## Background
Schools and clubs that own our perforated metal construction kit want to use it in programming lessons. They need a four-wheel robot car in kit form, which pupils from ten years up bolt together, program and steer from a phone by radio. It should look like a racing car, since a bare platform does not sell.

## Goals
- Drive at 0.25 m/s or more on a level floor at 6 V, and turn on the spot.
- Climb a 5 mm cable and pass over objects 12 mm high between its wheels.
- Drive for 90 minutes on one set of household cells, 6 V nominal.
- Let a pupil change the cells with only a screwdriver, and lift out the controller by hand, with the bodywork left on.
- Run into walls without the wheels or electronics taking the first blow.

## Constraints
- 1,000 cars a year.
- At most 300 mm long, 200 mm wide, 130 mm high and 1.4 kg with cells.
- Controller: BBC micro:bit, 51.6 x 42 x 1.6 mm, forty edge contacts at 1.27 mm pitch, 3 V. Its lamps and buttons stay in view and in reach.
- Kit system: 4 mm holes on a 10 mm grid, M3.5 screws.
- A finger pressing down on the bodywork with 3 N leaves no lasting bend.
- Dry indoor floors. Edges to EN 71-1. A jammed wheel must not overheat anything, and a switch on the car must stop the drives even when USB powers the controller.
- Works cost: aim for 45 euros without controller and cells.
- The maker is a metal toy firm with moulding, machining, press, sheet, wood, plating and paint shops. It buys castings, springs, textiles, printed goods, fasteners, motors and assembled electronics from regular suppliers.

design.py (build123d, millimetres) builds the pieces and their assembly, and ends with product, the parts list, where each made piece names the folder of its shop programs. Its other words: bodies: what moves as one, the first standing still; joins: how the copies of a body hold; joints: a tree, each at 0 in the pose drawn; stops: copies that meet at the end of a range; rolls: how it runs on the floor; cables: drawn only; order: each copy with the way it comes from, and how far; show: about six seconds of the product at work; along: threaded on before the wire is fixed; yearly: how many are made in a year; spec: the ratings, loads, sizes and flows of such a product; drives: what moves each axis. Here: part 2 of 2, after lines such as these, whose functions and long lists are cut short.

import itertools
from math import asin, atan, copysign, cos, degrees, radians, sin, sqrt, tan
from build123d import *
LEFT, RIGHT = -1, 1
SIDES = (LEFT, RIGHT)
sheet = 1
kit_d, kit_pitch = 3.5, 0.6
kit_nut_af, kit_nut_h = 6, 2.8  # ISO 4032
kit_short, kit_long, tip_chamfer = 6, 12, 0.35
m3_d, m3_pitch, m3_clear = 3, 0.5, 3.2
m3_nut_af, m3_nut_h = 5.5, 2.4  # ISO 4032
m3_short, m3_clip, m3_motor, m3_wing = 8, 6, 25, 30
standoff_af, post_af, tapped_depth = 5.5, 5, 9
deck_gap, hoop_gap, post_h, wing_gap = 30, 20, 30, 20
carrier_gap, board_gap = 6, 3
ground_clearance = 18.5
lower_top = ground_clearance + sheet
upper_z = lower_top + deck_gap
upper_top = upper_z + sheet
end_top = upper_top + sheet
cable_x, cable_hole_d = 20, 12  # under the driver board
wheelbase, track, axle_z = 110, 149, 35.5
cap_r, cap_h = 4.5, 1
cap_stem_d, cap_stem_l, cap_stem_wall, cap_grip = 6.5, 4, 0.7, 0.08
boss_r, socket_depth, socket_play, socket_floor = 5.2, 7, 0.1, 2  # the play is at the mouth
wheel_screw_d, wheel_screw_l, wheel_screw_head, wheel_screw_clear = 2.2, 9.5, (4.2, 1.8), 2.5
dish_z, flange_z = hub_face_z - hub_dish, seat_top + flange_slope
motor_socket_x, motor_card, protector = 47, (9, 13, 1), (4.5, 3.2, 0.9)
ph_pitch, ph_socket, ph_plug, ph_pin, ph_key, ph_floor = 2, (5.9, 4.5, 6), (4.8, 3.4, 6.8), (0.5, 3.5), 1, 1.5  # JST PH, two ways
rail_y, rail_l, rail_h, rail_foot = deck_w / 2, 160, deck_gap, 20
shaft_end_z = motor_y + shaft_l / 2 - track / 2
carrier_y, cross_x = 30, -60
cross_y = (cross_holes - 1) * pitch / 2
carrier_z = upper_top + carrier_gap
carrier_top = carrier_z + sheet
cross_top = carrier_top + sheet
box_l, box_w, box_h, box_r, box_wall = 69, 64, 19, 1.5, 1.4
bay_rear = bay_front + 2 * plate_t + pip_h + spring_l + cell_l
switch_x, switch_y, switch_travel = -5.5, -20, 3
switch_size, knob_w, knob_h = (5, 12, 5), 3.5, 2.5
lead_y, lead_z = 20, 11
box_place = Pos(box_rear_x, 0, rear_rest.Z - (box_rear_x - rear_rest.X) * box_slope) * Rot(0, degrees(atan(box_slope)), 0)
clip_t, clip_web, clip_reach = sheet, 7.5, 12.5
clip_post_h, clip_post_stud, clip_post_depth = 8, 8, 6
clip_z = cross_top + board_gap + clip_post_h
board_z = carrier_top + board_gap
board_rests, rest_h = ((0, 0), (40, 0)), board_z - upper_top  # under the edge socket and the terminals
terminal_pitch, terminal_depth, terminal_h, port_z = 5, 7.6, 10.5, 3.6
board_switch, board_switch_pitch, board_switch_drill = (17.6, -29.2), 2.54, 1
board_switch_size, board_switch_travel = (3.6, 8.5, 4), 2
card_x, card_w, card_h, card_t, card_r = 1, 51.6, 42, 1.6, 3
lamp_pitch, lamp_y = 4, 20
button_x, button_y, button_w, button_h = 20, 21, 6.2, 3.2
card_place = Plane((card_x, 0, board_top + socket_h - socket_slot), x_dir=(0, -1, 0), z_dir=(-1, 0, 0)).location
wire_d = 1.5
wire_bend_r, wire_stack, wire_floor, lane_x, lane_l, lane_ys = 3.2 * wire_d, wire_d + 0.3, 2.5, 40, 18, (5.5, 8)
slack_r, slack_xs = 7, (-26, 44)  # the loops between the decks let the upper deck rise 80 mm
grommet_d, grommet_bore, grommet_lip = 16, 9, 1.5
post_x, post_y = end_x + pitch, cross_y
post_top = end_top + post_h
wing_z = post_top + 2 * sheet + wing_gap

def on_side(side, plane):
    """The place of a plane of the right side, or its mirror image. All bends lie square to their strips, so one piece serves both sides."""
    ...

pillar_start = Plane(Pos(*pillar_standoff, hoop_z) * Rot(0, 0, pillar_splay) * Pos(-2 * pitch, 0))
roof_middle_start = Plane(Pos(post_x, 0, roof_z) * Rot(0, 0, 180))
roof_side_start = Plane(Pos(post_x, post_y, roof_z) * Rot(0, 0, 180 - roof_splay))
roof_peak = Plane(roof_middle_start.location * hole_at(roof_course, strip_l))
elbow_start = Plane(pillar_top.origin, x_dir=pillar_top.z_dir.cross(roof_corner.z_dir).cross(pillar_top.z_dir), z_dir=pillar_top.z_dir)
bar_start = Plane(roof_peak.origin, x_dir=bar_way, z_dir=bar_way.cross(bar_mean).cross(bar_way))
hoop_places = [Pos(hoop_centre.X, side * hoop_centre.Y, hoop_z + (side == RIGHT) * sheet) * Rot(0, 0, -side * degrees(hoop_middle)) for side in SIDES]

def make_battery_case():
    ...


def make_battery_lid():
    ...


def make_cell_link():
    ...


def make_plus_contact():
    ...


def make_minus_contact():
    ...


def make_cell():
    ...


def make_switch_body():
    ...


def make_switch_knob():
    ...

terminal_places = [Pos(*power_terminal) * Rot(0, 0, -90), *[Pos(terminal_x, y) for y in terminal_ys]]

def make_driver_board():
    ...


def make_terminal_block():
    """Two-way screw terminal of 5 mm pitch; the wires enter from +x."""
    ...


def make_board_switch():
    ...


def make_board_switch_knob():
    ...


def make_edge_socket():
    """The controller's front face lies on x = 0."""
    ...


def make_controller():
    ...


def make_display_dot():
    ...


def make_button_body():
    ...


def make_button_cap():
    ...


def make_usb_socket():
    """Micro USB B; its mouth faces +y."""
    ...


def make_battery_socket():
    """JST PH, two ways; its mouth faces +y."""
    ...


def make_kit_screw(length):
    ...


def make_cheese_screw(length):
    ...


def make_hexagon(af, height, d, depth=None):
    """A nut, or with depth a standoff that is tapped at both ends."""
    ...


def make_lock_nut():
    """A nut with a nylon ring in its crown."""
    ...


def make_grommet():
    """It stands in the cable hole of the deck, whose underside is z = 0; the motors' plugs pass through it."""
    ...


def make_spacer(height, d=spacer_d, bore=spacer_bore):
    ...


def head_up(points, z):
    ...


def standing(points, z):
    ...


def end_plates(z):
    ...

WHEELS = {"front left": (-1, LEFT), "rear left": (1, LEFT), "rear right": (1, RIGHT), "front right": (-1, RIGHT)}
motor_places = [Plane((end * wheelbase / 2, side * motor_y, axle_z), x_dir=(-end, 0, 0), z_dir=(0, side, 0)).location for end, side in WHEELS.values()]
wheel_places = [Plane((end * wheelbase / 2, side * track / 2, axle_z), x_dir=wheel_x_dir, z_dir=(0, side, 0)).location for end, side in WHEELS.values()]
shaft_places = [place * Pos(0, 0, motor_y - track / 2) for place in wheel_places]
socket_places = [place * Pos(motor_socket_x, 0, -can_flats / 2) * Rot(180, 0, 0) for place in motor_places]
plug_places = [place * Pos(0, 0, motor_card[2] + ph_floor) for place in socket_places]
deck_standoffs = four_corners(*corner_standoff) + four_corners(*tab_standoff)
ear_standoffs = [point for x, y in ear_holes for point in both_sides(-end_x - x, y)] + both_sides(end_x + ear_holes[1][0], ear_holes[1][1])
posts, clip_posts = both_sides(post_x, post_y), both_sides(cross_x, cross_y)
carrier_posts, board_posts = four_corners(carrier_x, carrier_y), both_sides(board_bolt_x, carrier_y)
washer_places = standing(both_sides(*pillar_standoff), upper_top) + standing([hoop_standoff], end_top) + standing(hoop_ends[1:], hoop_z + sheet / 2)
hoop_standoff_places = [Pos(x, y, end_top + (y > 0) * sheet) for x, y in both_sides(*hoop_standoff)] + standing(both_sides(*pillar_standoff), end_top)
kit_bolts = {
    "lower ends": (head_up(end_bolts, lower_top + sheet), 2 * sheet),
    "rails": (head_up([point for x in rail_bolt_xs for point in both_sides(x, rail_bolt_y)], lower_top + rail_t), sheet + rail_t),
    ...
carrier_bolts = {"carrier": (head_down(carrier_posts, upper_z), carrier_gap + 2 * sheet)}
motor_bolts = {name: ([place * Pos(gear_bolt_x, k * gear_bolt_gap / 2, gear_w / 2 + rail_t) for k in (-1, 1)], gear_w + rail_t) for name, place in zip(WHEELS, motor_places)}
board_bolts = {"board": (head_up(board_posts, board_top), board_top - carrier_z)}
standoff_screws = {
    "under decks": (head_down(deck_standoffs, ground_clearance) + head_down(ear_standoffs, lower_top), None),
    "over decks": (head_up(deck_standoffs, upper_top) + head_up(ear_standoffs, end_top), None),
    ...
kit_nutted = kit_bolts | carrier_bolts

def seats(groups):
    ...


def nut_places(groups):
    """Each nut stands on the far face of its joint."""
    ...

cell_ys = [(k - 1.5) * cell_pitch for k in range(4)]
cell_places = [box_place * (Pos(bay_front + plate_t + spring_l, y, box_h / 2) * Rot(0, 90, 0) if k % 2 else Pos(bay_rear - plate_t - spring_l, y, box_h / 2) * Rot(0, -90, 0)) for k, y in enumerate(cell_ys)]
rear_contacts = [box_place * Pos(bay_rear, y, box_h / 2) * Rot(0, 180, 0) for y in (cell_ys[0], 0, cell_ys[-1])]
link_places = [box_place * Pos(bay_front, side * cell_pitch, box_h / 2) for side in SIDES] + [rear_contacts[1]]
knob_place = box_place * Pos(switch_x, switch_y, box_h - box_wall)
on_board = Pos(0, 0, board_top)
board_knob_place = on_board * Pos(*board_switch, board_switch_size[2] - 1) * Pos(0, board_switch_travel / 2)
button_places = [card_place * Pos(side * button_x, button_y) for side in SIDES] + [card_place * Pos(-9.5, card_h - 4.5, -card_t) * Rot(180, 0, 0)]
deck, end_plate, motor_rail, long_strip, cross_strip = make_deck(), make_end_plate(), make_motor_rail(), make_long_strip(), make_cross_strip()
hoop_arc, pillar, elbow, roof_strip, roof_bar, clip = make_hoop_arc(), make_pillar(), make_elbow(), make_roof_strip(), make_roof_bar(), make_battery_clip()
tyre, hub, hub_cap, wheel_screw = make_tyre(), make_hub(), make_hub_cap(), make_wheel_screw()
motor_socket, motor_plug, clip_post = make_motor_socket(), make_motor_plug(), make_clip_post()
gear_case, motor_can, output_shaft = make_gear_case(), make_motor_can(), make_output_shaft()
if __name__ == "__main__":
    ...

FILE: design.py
    cell, cell_link, terminal_block = make_cell(), make_cell_link(), make_terminal_block()
    display_dot, button_body, button_cap = make_display_dot(), make_button_body(), make_button_cap()
    kit_screw, carrier_screw = make_kit_screw(kit_short), make_kit_screw(kit_long)
    standoff_screw, board_screw, clip_screw, motor_screw, wing_screw = map(make_cheese_screw, (m3_short, m3_short + 2, m3_clip, m3_motor, m3_wing))
    kit_nut, m3_nut = make_hexagon(kit_nut_af, kit_nut_h, kit_d), make_hexagon(m3_nut_af, m3_nut_h, m3_d)
    deck_standoff, short_standoff = (make_hexagon(standoff_af, height, m3_d, tapped_depth) for height in (deck_gap, hoop_gap))
    wing_post = make_hexagon(post_af, post_h, m3_d, tapped_depth)
    round_spacer, short_spacer, wing_spacer = make_spacer(carrier_gap), make_spacer(board_gap, 6, m3_clear), make_spacer(wing_gap, bore=m3_clear)
    board_rest, lock_nut, washer = make_hexagon(standoff_af, rest_h, m3_d), make_lock_nut(), make_spacer(sheet)
    assembly = Compound(children=[
        *[Pos(0, 0, z) * deck for z in (ground_clearance, upper_z)],  # Deck
        *[place * end_plate for place in end_plates(lower_top) + end_plates(upper_top)],  # End plate
        Pos(post_x, 0, wing_z) * end_plate,  # End plate-5
        *[Pos(0, side * rail_y, lower_top) * Rot(0, 0, 90 + side * 90) * motor_rail for side in SIDES],  # Motor rail
        *[Pos(0, side * carrier_y, carrier_z) * long_strip for side in SIDES],  # Long strip
        Pos(cross_x, 0, carrier_top) * Rot(0, 0, 90) * cross_strip,  # Cross strip-1
        Pos(post_x, 0, post_top) * Rot(0, 0, 90) * cross_strip,  # Cross strip-2
        *[place * hoop_arc for place in hoop_places],  # Hoop arc
        *[on_side(side, pillar_start) * pillar for side in SIDES],  # Pillar
        *[on_side(side, elbow_start) * elbow for side in SIDES],  # Elbow
        *[on_side(side, roof_side_start) * roof_strip for side in SIDES],  # Roof strip
        roof_middle_start.location * roof_strip,  # Roof strip-3
        *[on_side(side, bar_start) * Pos(0, 0, side * sheet) * roof_bar for side in SIDES],  # Roof bar
        *[Pos(cross_x, side * cross_y, clip_z) * Rot(0, 0, -side * 90) * clip for side in SIDES],  # Battery clip
        *[place * tyre for place in wheel_places],  # Tyre
        *[place * hub for place in wheel_places],  # Hub
        *[place * Pos(0, 0, dish_z) * hub_cap for place in wheel_places],  # Hub cap
        *[place * Pos(0, 0, shaft_end_z + socket_floor) * wheel_screw for place in wheel_places],  # Wheel screw
        *[place * gear_case for place in motor_places],  # Gear case
        *[place * motor_can for place in motor_places],  # Motor can
        *[place * motor_socket for place in socket_places],  # Motor socket
        *[place * motor_plug for place in plug_places],  # Motor plug
        *[place * output_shaft for place in shaft_places],  # Output shaft
        box_place * make_battery_case(),  # Battery case-1
        box_place * make_battery_lid(),  # Battery lid-1
        *[place * cell_link for place in link_places],  # Cell link
        rear_contacts[0] * make_minus_contact(),  # Minus contact-1
        rear_contacts[2] * make_plus_contact(),  # Plus contact-1
        *[place * cell for place in cell_places],  # Cell
        knob_place * Pos(0, -switch_travel / 2) * make_switch_body(),  # Switch body-1
        knob_place * make_switch_knob(),  # Switch knob-1
        Pos(0, 0, board_z) * make_driver_board(),  # Driver board-1
        *[on_board * place * terminal_block for place in terminal_places],  # Terminal block
        on_board * Pos(card_x, 0) * make_edge_socket(),  # Edge socket-1
        on_board * Pos(*board_switch) * make_board_switch(),  # Board switch-1
        board_knob_place * make_board_switch_knob(),  # Board switch knob-1
        card_place * make_controller(),  # Controller-1
        *[card_place * Pos(0, lamp_y) * place * display_dot for place in GridLocations(lamp_pitch, lamp_pitch, 5, 5)],  # Display dot
        *[place * button_body for place in button_places],  # Button body
        *[place * Pos(0, 0, button_h) * button_cap for place in button_places],  # Button cap
        card_place * Pos(0, card_h + 1.2, -card_t) * make_usb_socket(),  # USB socket-1
        card_place * Pos(-19, card_h, -card_t) * make_battery_socket(),  # Battery socket-1
        *[place * deck_standoff for place in standing(deck_standoffs, lower_top) + standing(ear_standoffs, lower_top + sheet)],  # Deck standoff
        *[place * short_standoff for place in hoop_standoff_places],  # Hoop standoff
        *[place * washer for place in washer_places],  # Washer
        *[place * clip_post for place in standing(clip_posts, clip_z - clip_post_h)],  # Clip post
        *[place * wing_post for place in standing(posts, end_top)],  # Wing post
        *[place * wing_spacer for place in standing(posts, wing_z - wing_gap)],  # Wing spacer
        *[place * round_spacer for place in standing(carrier_posts, upper_top)],  # Round spacer
        *[place * short_spacer for place in standing(board_posts, carrier_top) + standing(clip_posts, cross_top)],  # Short spacer
        *[place * board_rest for place in standing(board_rests, upper_top)],  # Board rest
        Pos(cable_x, 0, upper_z) * make_grommet(),  # Grommet-1
        *[seat * kit_screw for seat in seats(kit_bolts)],  # Kit screw
        *[seat * carrier_screw for seat in seats(carrier_bolts)],  # Carrier screw
        *[place * kit_nut for place in nut_places(kit_nutted)],  # Kit nut
        *[seat * standoff_screw for seat in seats(standoff_screws)],  # Standoff screw
        *[seat * motor_screw for seat in seats(motor_bolts)],  # Motor screw
        *[seat * clip_screw for seat in head_up(clip_posts, clip_z + clip_t)],  # Clip screw
        *[seat * board_screw for seat in seats(board_bolts)],  # Board screw
        *[seat * wing_screw for seat in head_up(posts, wing_z + sheet)],  # Wing screw
        *[place * m3_nut for place in nut_places(board_bolts) + [Pos(x, y, carrier_top) * Rot(180, 0, 0) for x, y in clip_posts]],  # Nut
        *[place * lock_nut for place in nut_places(motor_bolts)],  # Lock nut
    ])


# ================================================================ product
def copies(piece, first, last=None):
    return [f"{piece}-{k}" for k in range(first, (last or first) + 1)]


def numbered(piece, groups):
    count = itertools.count(1)
    return {key: [f"{piece}-{next(count)}" for _ in places] for key, (places, _) in groups.items()}


def rounded(vector):
    return [round(v, 4) for v in vector]


def facing(place):
    return rounded(Plane(place).z_dir)


screw_names = {"kit": numbered("Kit screw", kit_bolts) | numbered("Carrier screw", carrier_bolts),
               "m3": numbered("Motor screw", motor_bolts) | numbered("Board screw", board_bolts)}
standoff_screw_names = numbered("Standoff screw", standoff_screws)
UP, DOWN = [0, 0, 1], [0, 0, -1]


def put(names, way=UP, travel=40):
    return {"put": names, "from": way, "travel": travel}


def bolt_up(key, nut_path=None):
    """A group's screws go in from the side of their heads, then its nuts from the other."""
    kind, nut, groups = ("kit", "Kit nut", kit_nutted) if key in kit_nutted else ("m3", "Nut", board_bolts) if key in board_bolts else ("m3", "Lock nut", motor_bolts)
    steps, bolts = [], zip(groups[key][0], screw_names[kind][key], numbered(nut, groups)[key])
    for way, alike in itertools.groupby(bolts, key=lambda bolt: facing(bolt[0])):
        _, screws, nuts = map(list, zip(*alike))
        steps += [put(screws, way), {"put": nuts, "path": nut_path} if nut_path else put(nuts, [-v for v in way], 20)]
    return steps


def made(folder, material="steel DC01", finish="#dc1f3a paint", **more):
    return {"folder": folder, "material": material, "finish": finish, **more}


def bought(name, material, finish, **more):
    return {"bought": name, "material": material, "finish": finish, **more}


def thread(male, d, lead, start, end):
    return {"male": male, "d": d, "pitch": lead, "from": [0, 0, start], "to": [0, 0, end]}


def bought_kit_screw(length):
    return bought(f"pan head screw M3.5x{length}, slot and cross recess", "steel", "zinc steel", threads=[thread(True, kit_d, kit_pitch, 0, -length)])


def bought_cheese_screw(length):
    return bought(f"slotted cheese head screw ISO 1207 M3x{length}", "steel", "zinc steel", threads=[thread(True, m3_d, m3_pitch, 0, -length)])


def bought_standoff(height, material, finish):
    ends = [thread(False, m3_d, m3_pitch, 0, tapped_depth), thread(False, m3_d, m3_pitch, height, height - tapped_depth)]
    return bought(f"hexagon standoff M3x{height}, female both ends, {material}", material, finish, threads=ends)


GEARMOTOR = "DC gear motor 120:1, 6 V 1 A, 90 rpm, 7 mm shaft, with PTC thermal fuse 0.35 A and JST PH socket"
BATTERY_BOX = "battery box 4 x AA with lid, slide switch and leads, 6 V"
BOARD_SWITCH = "slide switch SS-12D00, 30 V 0.3 A"
CONTROLLER = "BBC micro:bit controller board, 3 V 30 mA"


def wire(finish, *points):
    return {"d": wire_d, "finish": finish, "through": [["frame", rounded(at), rounded(Vector(way).normalized())] for at, way in points]}


def in_box(at, way):
    plane = Plane(box_place)
    return plane.from_local_coords(at), plane.from_local_coords(way) - plane.origin


def port(block, pole, across=0):
    """A wire's end inside a terminal, and the place where it leaves; both head outward."""
    plane = Plane(on_board * terminal_places[block])
    return [(plane.from_local_coords((x, pole * terminal_pitch / 2 + across, port_z)), plane.x_dir) for x in (0, terminal_depth / 2 + 1)]


def backward(points):
    return [(at, -Vector(way)) for at, way in reversed(points)]


def motor_wire(wheel, pole, reach, crest):
    """From a terminal rearward in a loop, forward under the board, down through the grommet, round a loop of slack, and into the motor's plug.
    The two wires of a pole share one twin ferrule and reach the same pin of both plugs, so the wheels of a side turn alike.
    The right motors face the other way, so their pairs cross over in the loop: forward on both channels drives all four wheels the same way."""
    end, side = WHEELS[wheel]
    outer = pole == side
    shift = ph_pitch / 2 if outer else -ph_pitch / 2
    pin_shift, cross_over = (shift, 0) if side == LEFT else (-shift, pole * wire_d)
    lane_z, back_z = (upper_top + height + (end < 0) * wire_stack for height in (grommet_lip + wire_bend_r - 1, wire_floor))
    start = port(1 if side == LEFT else 2, pole, -end * 0.8)
    y = start[1][0].Y
    back_y, turn_r = y + (7 if side == RIGHT else -1), (crest - back_z) / 2
    hole = Vector(cable_x + end * ph_pitch / 2, side * (ph_pitch + shift), lane_z)
    lane = Vector(lane_x, side * lane_ys[outer], back_z + 1)
    inward = Vector(hole.X - lane.X, hole.Y - lane.Y).normalized()
    far_x, turn_x, return_y = slack_xs[end > 0], end * (wheelbase / 2 - motor_socket_x + slack_r), ph_pitch + 2 * slack_r
    pin = Plane(plug_places[list(WHEELS).index(wheel)]).from_local_coords((pin_shift, 0, ph_pin[1]))
    away, back, outward = (end, 0, 0), (-end, 0, 0), (0, side, 0)
    return wire("black plastic", *start,
                ((reach - turn_r, y, crest), (1, 0, 0)), ((reach, (y + back_y) / 2, crest - turn_r), (0, (back_y - y) / turn_r / 2, -1)), ((reach - turn_r, back_y, back_z), (-1, 0, 0)),
                ((lane_x + lane_l, back_y, back_z), (-1, 0, 0)), (lane, (-1, 0, 0.1)), (hole - inward * wire_bend_r, inward), (hole - Vector(0, 0, wire_bend_r), DOWN),
                ((hole.X, hole.Y, axle_z + wire_bend_r), DOWN), ((hole.X + end * wire_bend_r, hole.Y, axle_z), away), ((far_x, hole.Y, axle_z), away),
                ((far_x + end * (slack_r - (shift + pin_shift) / 2), side * (ph_pitch + slack_r), axle_z + cross_over), outward), ((far_x, side * (return_y - pin_shift), axle_z), back),
                ((turn_x, side * (return_y - pin_shift), axle_z), back), ((pin.X, side * (return_y + slack_r), axle_z), outward), (pin, outward))


loops = {("rear left", -1): (81, 65), ("front left", -1): (79, 66.5), ("rear left", 1): (71, 64.5), ("front left", 1): (73, 67),
         ("rear right", -1): (66, 66), ("front right", -1): (78, 72), ("rear right", 1): (79, 69.5), ("front right", 1): (68, 68)}
switch_tag_z = box_h - box_wall - switch_size[2]

# Rails: 6 V from four AA cells (0.5 A rolling, 2.3 A with all four motors stalled, when the rail sags to 4.3 V), through the box's switch, the pink
# and black leads, terminal J2, a polarity guard, a 1.5 A resetting fuse and a transistor that the board's switch turns on, to two H-bridges of
# four MOSFETs each, which bear the 4 A of two motors in reversing and brake at rest; 3 V, 150 mA from the board's 3.3 V regulator through a
# blocking diode and the edge socket to the controller.
# Left motors: channel A, terminal J3, four black wires to two keyed plugs. Right motors: channel B, terminal J4, likewise but crossed. J5 and J6 are spare inputs.
# A jammed motor draws up to 0.8 A and opens its own thermal fuse, which holds 0.35 A and trips at 0.7 A.
# There are no brakes, encoders or outside sensors. Either switch cuts the drives, also while USB feeds the controller.
cables = [
    wire("#f0247c plastic", in_box((bay_rear + box_wall, lead_y + 1.2, lead_z), (1, 0, 0)), in_box((0.5, lead_y + 1.2, lead_z), (1, 0, 0)),
         ((-10.5, 14, 67), (0, -1, -0.2)), ((-12, -28, 65.5), (0, -1, 0)), ((-13, -57, 64), (0.1, -1, 0)), ((0, -72, 64), (1, 0, 0)),
         ((23, -59, 65.3), (0.7, 0.8, 0)), *backward(port(0, 1))),
    wire("black plastic", in_box((bay_rear + box_wall, cell_ys[0] + 4, box_h / 2 - 3), (1, 0, 0)), in_box((switch_x, switch_y + 1.5, switch_tag_z), (0, 0, 1))),
    wire("black plastic", in_box((switch_x, switch_y + switch_size[1] / 2 - switch_travel / 2, switch_tag_z + 1.5), (0, 1, 0)), in_box((-7, lead_y - 8, lead_z), (0, 1, 0)),
         in_box((-0.5, lead_y - 1.2, lead_z), (1, 0, 0)), ((-11, 13, 73), (0, -0.8, 0.6)), ((-14.5, 2, 78), (-0.3, -1, 0.1)), ((-16, -20, 79.5), (0, -1, 0)),
         ((-9, -32, 78), (1, -0.4, 0)), ((-1, -39, 77.5), (0, -1, -0.2)), ((-8, -52, 71), (-0.3, -0.7, -0.6)), ((-2, -61, 64.5), (1, 0, 0)),
         ((15, -49, 65.5), (0.7, 0.7, 0)), *backward(port(0, -1))),
    *[motor_wire(wheel, pole, *loop) for (wheel, pole), loop in loops.items()],
]

box_up, box_down = facing(box_place), facing(box_place * Rot(180, 0, 0))
box_rearward, box_across = rounded(Plane(box_place).x_dir), rounded(Plane(box_place).y_dir)
controller_parts = ["Controller-1", *copies("Display dot", 1, 25), *copies("Button body", 1, 3), *copies("Button cap", 1, 3), "USB socket-1", "Battery socket-1"]
roof_up = rounded(roof_peak.z_dir)
roof_down = [-v for v in roof_up]

product = {
    "name": "Metal construction kit robot car",
    "yearly": 1000,
    "pieces": {
        "Deck": made("deck"),
        "End plate": made("end_plate"),
        "Motor rail": made("motor_rail"),
        "Long strip": made("long_strip"),
        "Cross strip": made("cross_strip"),
        "Hoop arc": made("hoop_arc"),
        "Pillar": made("pillar"),
        "Elbow": made("elbow"),
        "Roof strip": made("roof_strip"),
        "Roof bar": made("roof_bar"),
        "Battery clip": made("battery_clip", finish="zinc steel"),
        "Tyre": made("tyre", "rubber NR", "#2e2e33 rubber"),
        "Hub": made("hub", "PP", "#939ba8 plastic"),
        "Driver board": made("driver_board", "FR4", "#18181b plastic"),
        "Gear case": bought(GEARMOTOR, "ABS", "yellow plastic", grams=11),
        "Motor can": bought(GEARMOTOR, "steel", "zinc steel", grams=17.5),
        "Output shaft": bought(GEARMOTOR, "acetal (POM)", "white plastic", grams=2),
        "Motor socket": bought(GEARMOTOR, "PA6", "#efe9da plastic", grams=0.4),
        "Motor plug": bought("JST PHR-2 plug, 2 A, crimped on its two wires", "PA6", "#efe9da plastic", grams=0.1),
        "Hub cap": bought(f"dome plug {2 * cap_r:g} mm for a {cap_stem_d} mm hole, polyethylene", "LDPE", "#a3a8b2 plastic"),
        "Wheel screw": {"bought": f"TAPPING {wheel_screw_d}x{wheel_screw_l}"},
        "Battery case": bought(BATTERY_BOX, "ABS", "#2a2a2e plastic", grams=12),
        "Battery lid": bought(BATTERY_BOX, "ABS", "#2a2a2e plastic", grams=8),
        "Cell link": bought(BATTERY_BOX, "spring steel", "nickel", grams=1),
        "Minus contact": bought(BATTERY_BOX, "spring steel", "nickel", grams=0.6),
        "Plus contact": bought(BATTERY_BOX, "spring steel", "nickel", grams=0.3),
        "Switch body": bought(BATTERY_BOX, "steel", "nickel", grams=0.8),
        "Switch knob": bought(BATTERY_BOX, "acetal (POM)", "black plastic", grams=0.1),
        "Cell": {"bought": "CELL AA", "grams": 23},
        "Terminal block": bought("screw terminal block, 2 ways, 5 mm pitch, 10 A", "PA6", "black plastic", grams=1.6),
        "Edge socket": bought("40-way card edge socket, 1.27 mm pitch, upright, with spring clip contacts", "PBT-GF30", "black plastic", grams=7),
        "Board switch": bought(BOARD_SWITCH, "steel", "nickel", grams=0.4),
        "Board switch knob": bought(BOARD_SWITCH, "PA6", "white plastic", grams=0.05),
        "Controller": bought(CONTROLLER, "FR4", "#22262a plastic", grams=7.3),
        "Display dot": bought(CONTROLLER, "PC", "#f2e6d8 plastic", grams=0.01),
        "Button body": bought(CONTROLLER, "steel", "nickel", grams=0.3),
        "Button cap": bought(CONTROLLER, "PA6", "black plastic", grams=0.02),
        "USB socket": bought(CONTROLLER, "steel", "nickel", grams=0.3),
        "Battery socket": bought(CONTROLLER, "PA6", "#efe9da plastic", grams=0.3),
        "Deck standoff": bought_standoff(deck_gap, "PA6", "black plastic"),
        "Hoop standoff": bought_standoff(hoop_gap, "PA6", "black plastic"),
        "Wing post": bought_standoff(post_h, "brass", "nickel"),
        "Wing spacer": bought(f"round spacer 7 x 3.2 x {wing_gap}, nylon", "PA6", "#f1eeea plastic"),
        "Round spacer": bought(f"round spacer 7 x 3.6 x {carrier_gap}, nylon", "PA6", "black plastic"),
        "Board rest": bought(f"hexagon standoff M3x{rest_h:g}, tapped through, PA6", "PA6", "black plastic", threads=[thread(False, m3_d, m3_pitch, 0, rest_h)]),
        "Clip post": bought(f"hexagon standoff M3x{clip_post_h}, male and female, brass", "brass", "nickel",
                            threads=[thread(True, m3_d, m3_pitch, 0, -clip_post_stud), thread(False, m3_d, m3_pitch, clip_post_h, clip_post_h - clip_post_depth)]),
        "Washer": bought(f"washer 7 x 3.6 x {sheet}, nylon", "PA6", "black plastic"),
        "Grommet": bought(f"rubber grommet for a {cable_hole_d} mm hole in 1 mm sheet, bore {grommet_bore}", "rubber", "black rubber"),
        "Short spacer": bought(f"round spacer 6 x 3.2 x {board_gap}, nylon", "PA6", "black plastic"),
        "Kit screw": bought_kit_screw(kit_short),
        "Carrier screw": bought_kit_screw(kit_long),
        "Kit nut": bought("hexagon nut M3.5", "steel", "zinc steel", threads=[thread(False, kit_d, kit_pitch, 0, kit_nut_h)]),
        "Standoff screw": bought_cheese_screw(m3_short),
        "Board screw": bought_cheese_screw(m3_short + 2),
        "Clip screw": bought_cheese_screw(m3_clip),
        "Motor screw": bought_cheese_screw(m3_motor),
        "Wing screw": bought_cheese_screw(m3_wing),
        "Nut": {"bought": "ISO4032 M3"},
        "Lock nut": {"bought": "ISO10511 M3"},
    },
    "bodies": {"frame": ["Deck-1"], **{f"{name} wheel": [f"Output shaft-{k}", f"Hub-{k}", f"Tyre-{k}", f"Wheel screw-{k}", f"Hub cap-{k}"] for k, name in enumerate(WHEELS, 1)},
               "box knob": ["Switch knob-1"], "board knob": ["Board switch knob-1"]},
    "joins": [
        *[[f"Hub-{k}", f"Output shaft-{k}", "press"] for k in range(1, 5)],
        *[[f"Hub-{k}", f"Tyre-{k}", "snap"] for k in range(1, 5)],
        *[[f"Hub cap-{k}", f"Hub-{k}", "press"] for k in range(1, 5)],
        *[[f"Motor plug-{k}", f"Motor socket-{k}", "press"] for k in range(1, 5)],
        *[[name, "Driver board-1", "solder"] for name in [*copies("Terminal block", 1, 5), "Edge socket-1", "Board switch-1"]],
        *[[name, "Controller-1", "solder"] for name in controller_parts[1:] if "cap" not in name],
        ["Controller-1", "Edge socket-1", "clamp"],
    ],
    "joints": [
        *[{"name": name, "type": "hinge", "on": "frame", "moves": f"{name} wheel", "at": rounded(place.position), "axis": [0, -1, 0]} for name, place in zip(WHEELS, shaft_places)],
        {"name": "board off", "type": "slide", "on": "frame", "moves": "board knob", "at": rounded(board_knob_place.position), "axis": [0, -1, 0], "range": [0, board_switch_travel]},
        {"name": "battery off", "type": "slide", "on": "frame", "moves": "box knob", "at": rounded(knob_place.position), "axis": [-v for v in box_across], "range": [0, switch_travel]},
    ],
    "stops": [*[{"joint": "battery off", "at": at, "between": ["Switch knob-1", "Battery case-1"]} for at in (0, switch_travel)],
              *[{"joint": "board off", "at": at, "between": ["Board switch knob-1", "Board switch-1"]} for at in (0, board_switch_travel)]],
    # The two motors of a side share one channel and always turn together; they are listed singly
    # A motor gives 0.147 N m at 1 A. Rated: 0.32 A, under its fuse's hold. Peak: 0.57 A, all four stalled on fresh cells; a turn on the spot
    # takes up to 0.07 N m for some seconds. Speed: rolling on a level floor, 0.3 m/s.
    "drives": [{"joint": name, "by": [f"Gear case-{k}", f"Output shaft-{k}"], "rated": 0.045, "peak": 0.08, "speed": 480} for k, name in enumerate(WHEELS, 1)],
    "rolls": {"along": [-1, 0, 0], "wheels": [[name, f"Tyre-{k}"] for k, name in enumerate(WHEELS, 1)]},
    "cables": cables,
    "order": [
        {"put": ["Deck-1"]},
        put(copies("End plate", 1, 2)), *bolt_up("lower ends"),
        put(copies("Motor rail", 1, 2)), *bolt_up("rails"),
        *[step for k, (name, (_, side)) in enumerate(WHEELS.items(), 1) for step in (
            {"put": [f"Gear case-{k}", f"Motor can-{k}", f"Motor socket-{k}", f"Output shaft-{k}"], "path": [[0, -side * 12, 0], [0, 0, 40]]}, *bolt_up(name, [[0, -side * 8, 0], [0, 0, 40]]))],
        put(copies("Deck standoff", 1, 14)), put(standoff_screw_names["under decks"], DOWN, 12),
        {"group": "board", "steps": [{"put": ["Driver board-1"]}, put([*copies("Terminal block", 1, 5), "Edge socket-1"], travel=20),
                                     put(["Board switch-1", "Board switch knob-1"], travel=20)]},
        {"group": "carrier", "steps": [
            {"put": ["Cross strip-1"]}, put(copies("Short spacer", 3, 4)), put(copies("Clip post", 1, 2)), put(copies("Nut", 3, 4), DOWN, 20),
            put(copies("Long strip", 1, 2), DOWN), *bolt_up("cross strip"),
            put(copies("Short spacer", 1, 2)), put(["@board"]), *bolt_up("board")]},
        {"group": "upper deck", "steps": [
            {"put": ["Deck-2"]}, put(copies("End plate", 3, 4)), *bolt_up("upper ends"), put(["Grommet-1"], travel=10), put(copies("Washer", 1, 3)),
            put(copies("Hoop standoff", 1, 4) + copies("Wing post", 1, 2) + copies("Board rest", 1, 2)), put(standoff_screw_names["under body"], DOWN, 12),
            put(copies("Round spacer", 1, 4)), put(["@carrier"]), *bolt_up("carrier")]},
        # The motors' leads were laid through the grommet before the carrier went on. They are plugged in with the upper deck held 60 mm up.
        *[{"put": [f"Motor plug-{k}"], "path": [[0, -side * 12, 0], [0, 0, 40]]} for k, (_, side) in enumerate(WHEELS.values(), 1)],
        put(["@upper deck"], travel=60), put(standoff_screw_names["over decks"], travel=12),
        {"group": "hoop", "steps": [
            {"put": copies("Pillar", 1, 2)}, put(["Hoop arc-1"]), put(["Washer-4"]), put(["Hoop arc-2"]), *bolt_up("hoop left"), *bolt_up("hoop right"),
            put(copies("Elbow", 1, 2)), *bolt_up("elbows"),
            put(copies("Roof strip", 1, 2), DOWN), *bolt_up("roof sides"),
            put(["Cross strip-2"], DOWN), put(["Roof strip-3"]), *bolt_up("roof tail"),
            put(["Roof bar-1"], roof_down), put(["Roof bar-2"], roof_up), *bolt_up("roof bars"), *bolt_up("roof peak")]},
        put(["@hoop"], travel=60), put(standoff_screw_names["pillars"] + standoff_screw_names["hoop"], travel=12),
        put(copies("Wing spacer", 1, 2)), put(["End plate-5"]), put(copies("Wing screw", 1, 2)),
        # The controller and the battery box go in last but for the wheels, and come out again with the roof on: two screws from above free the box.
        put(controller_parts, travel=50),
        {"group": "battery", "steps": [
            {"put": ["Battery case-1", *copies("Cell link", 1, 3), "Minus contact-1", "Plus contact-1", "Switch body-1", "Switch knob-1"]},
            put(copies("Cell", 1, 4), box_down, 25), {"put": ["Battery lid-1"], "path": [[1.2 * v for v in box_rearward], [25 * v for v in box_down]]}]},
        put(["@battery"], box_up, 60), put(copies("Battery clip", 1, 2), travel=25), put(copies("Clip screw", 1, 2), travel=25),
        *[step for k, (name, (_, side)) in enumerate(WHEELS.items(), 1) for step in (
            {"group": name, "steps": [{"put": [f"Tyre-{k}"]}, put([f"Hub-{k}"], [0, -side, 0], 50)]},
            *[put([part], [0, side, 0], 50) for part in (f"@{name}", f"Wheel screw-{k}", f"Hub cap-{k}")])],
    ],
    "show": [{"light": True, "seconds": 0.5}, {"move": {"roll": 300}, "seconds": 2}, {"move": {"roll": -100}, "seconds": 2.3}, {"move": {"roll": 0}, "seconds": 0.8},
             {"move": {"board off": board_switch_travel, "battery off": switch_travel}, "seconds": 0.5}, {"light": False, "seconds": 0.3}],
    "spec": {"grams": 1260, "size": [269, 180, 114], "volts": 6},
}
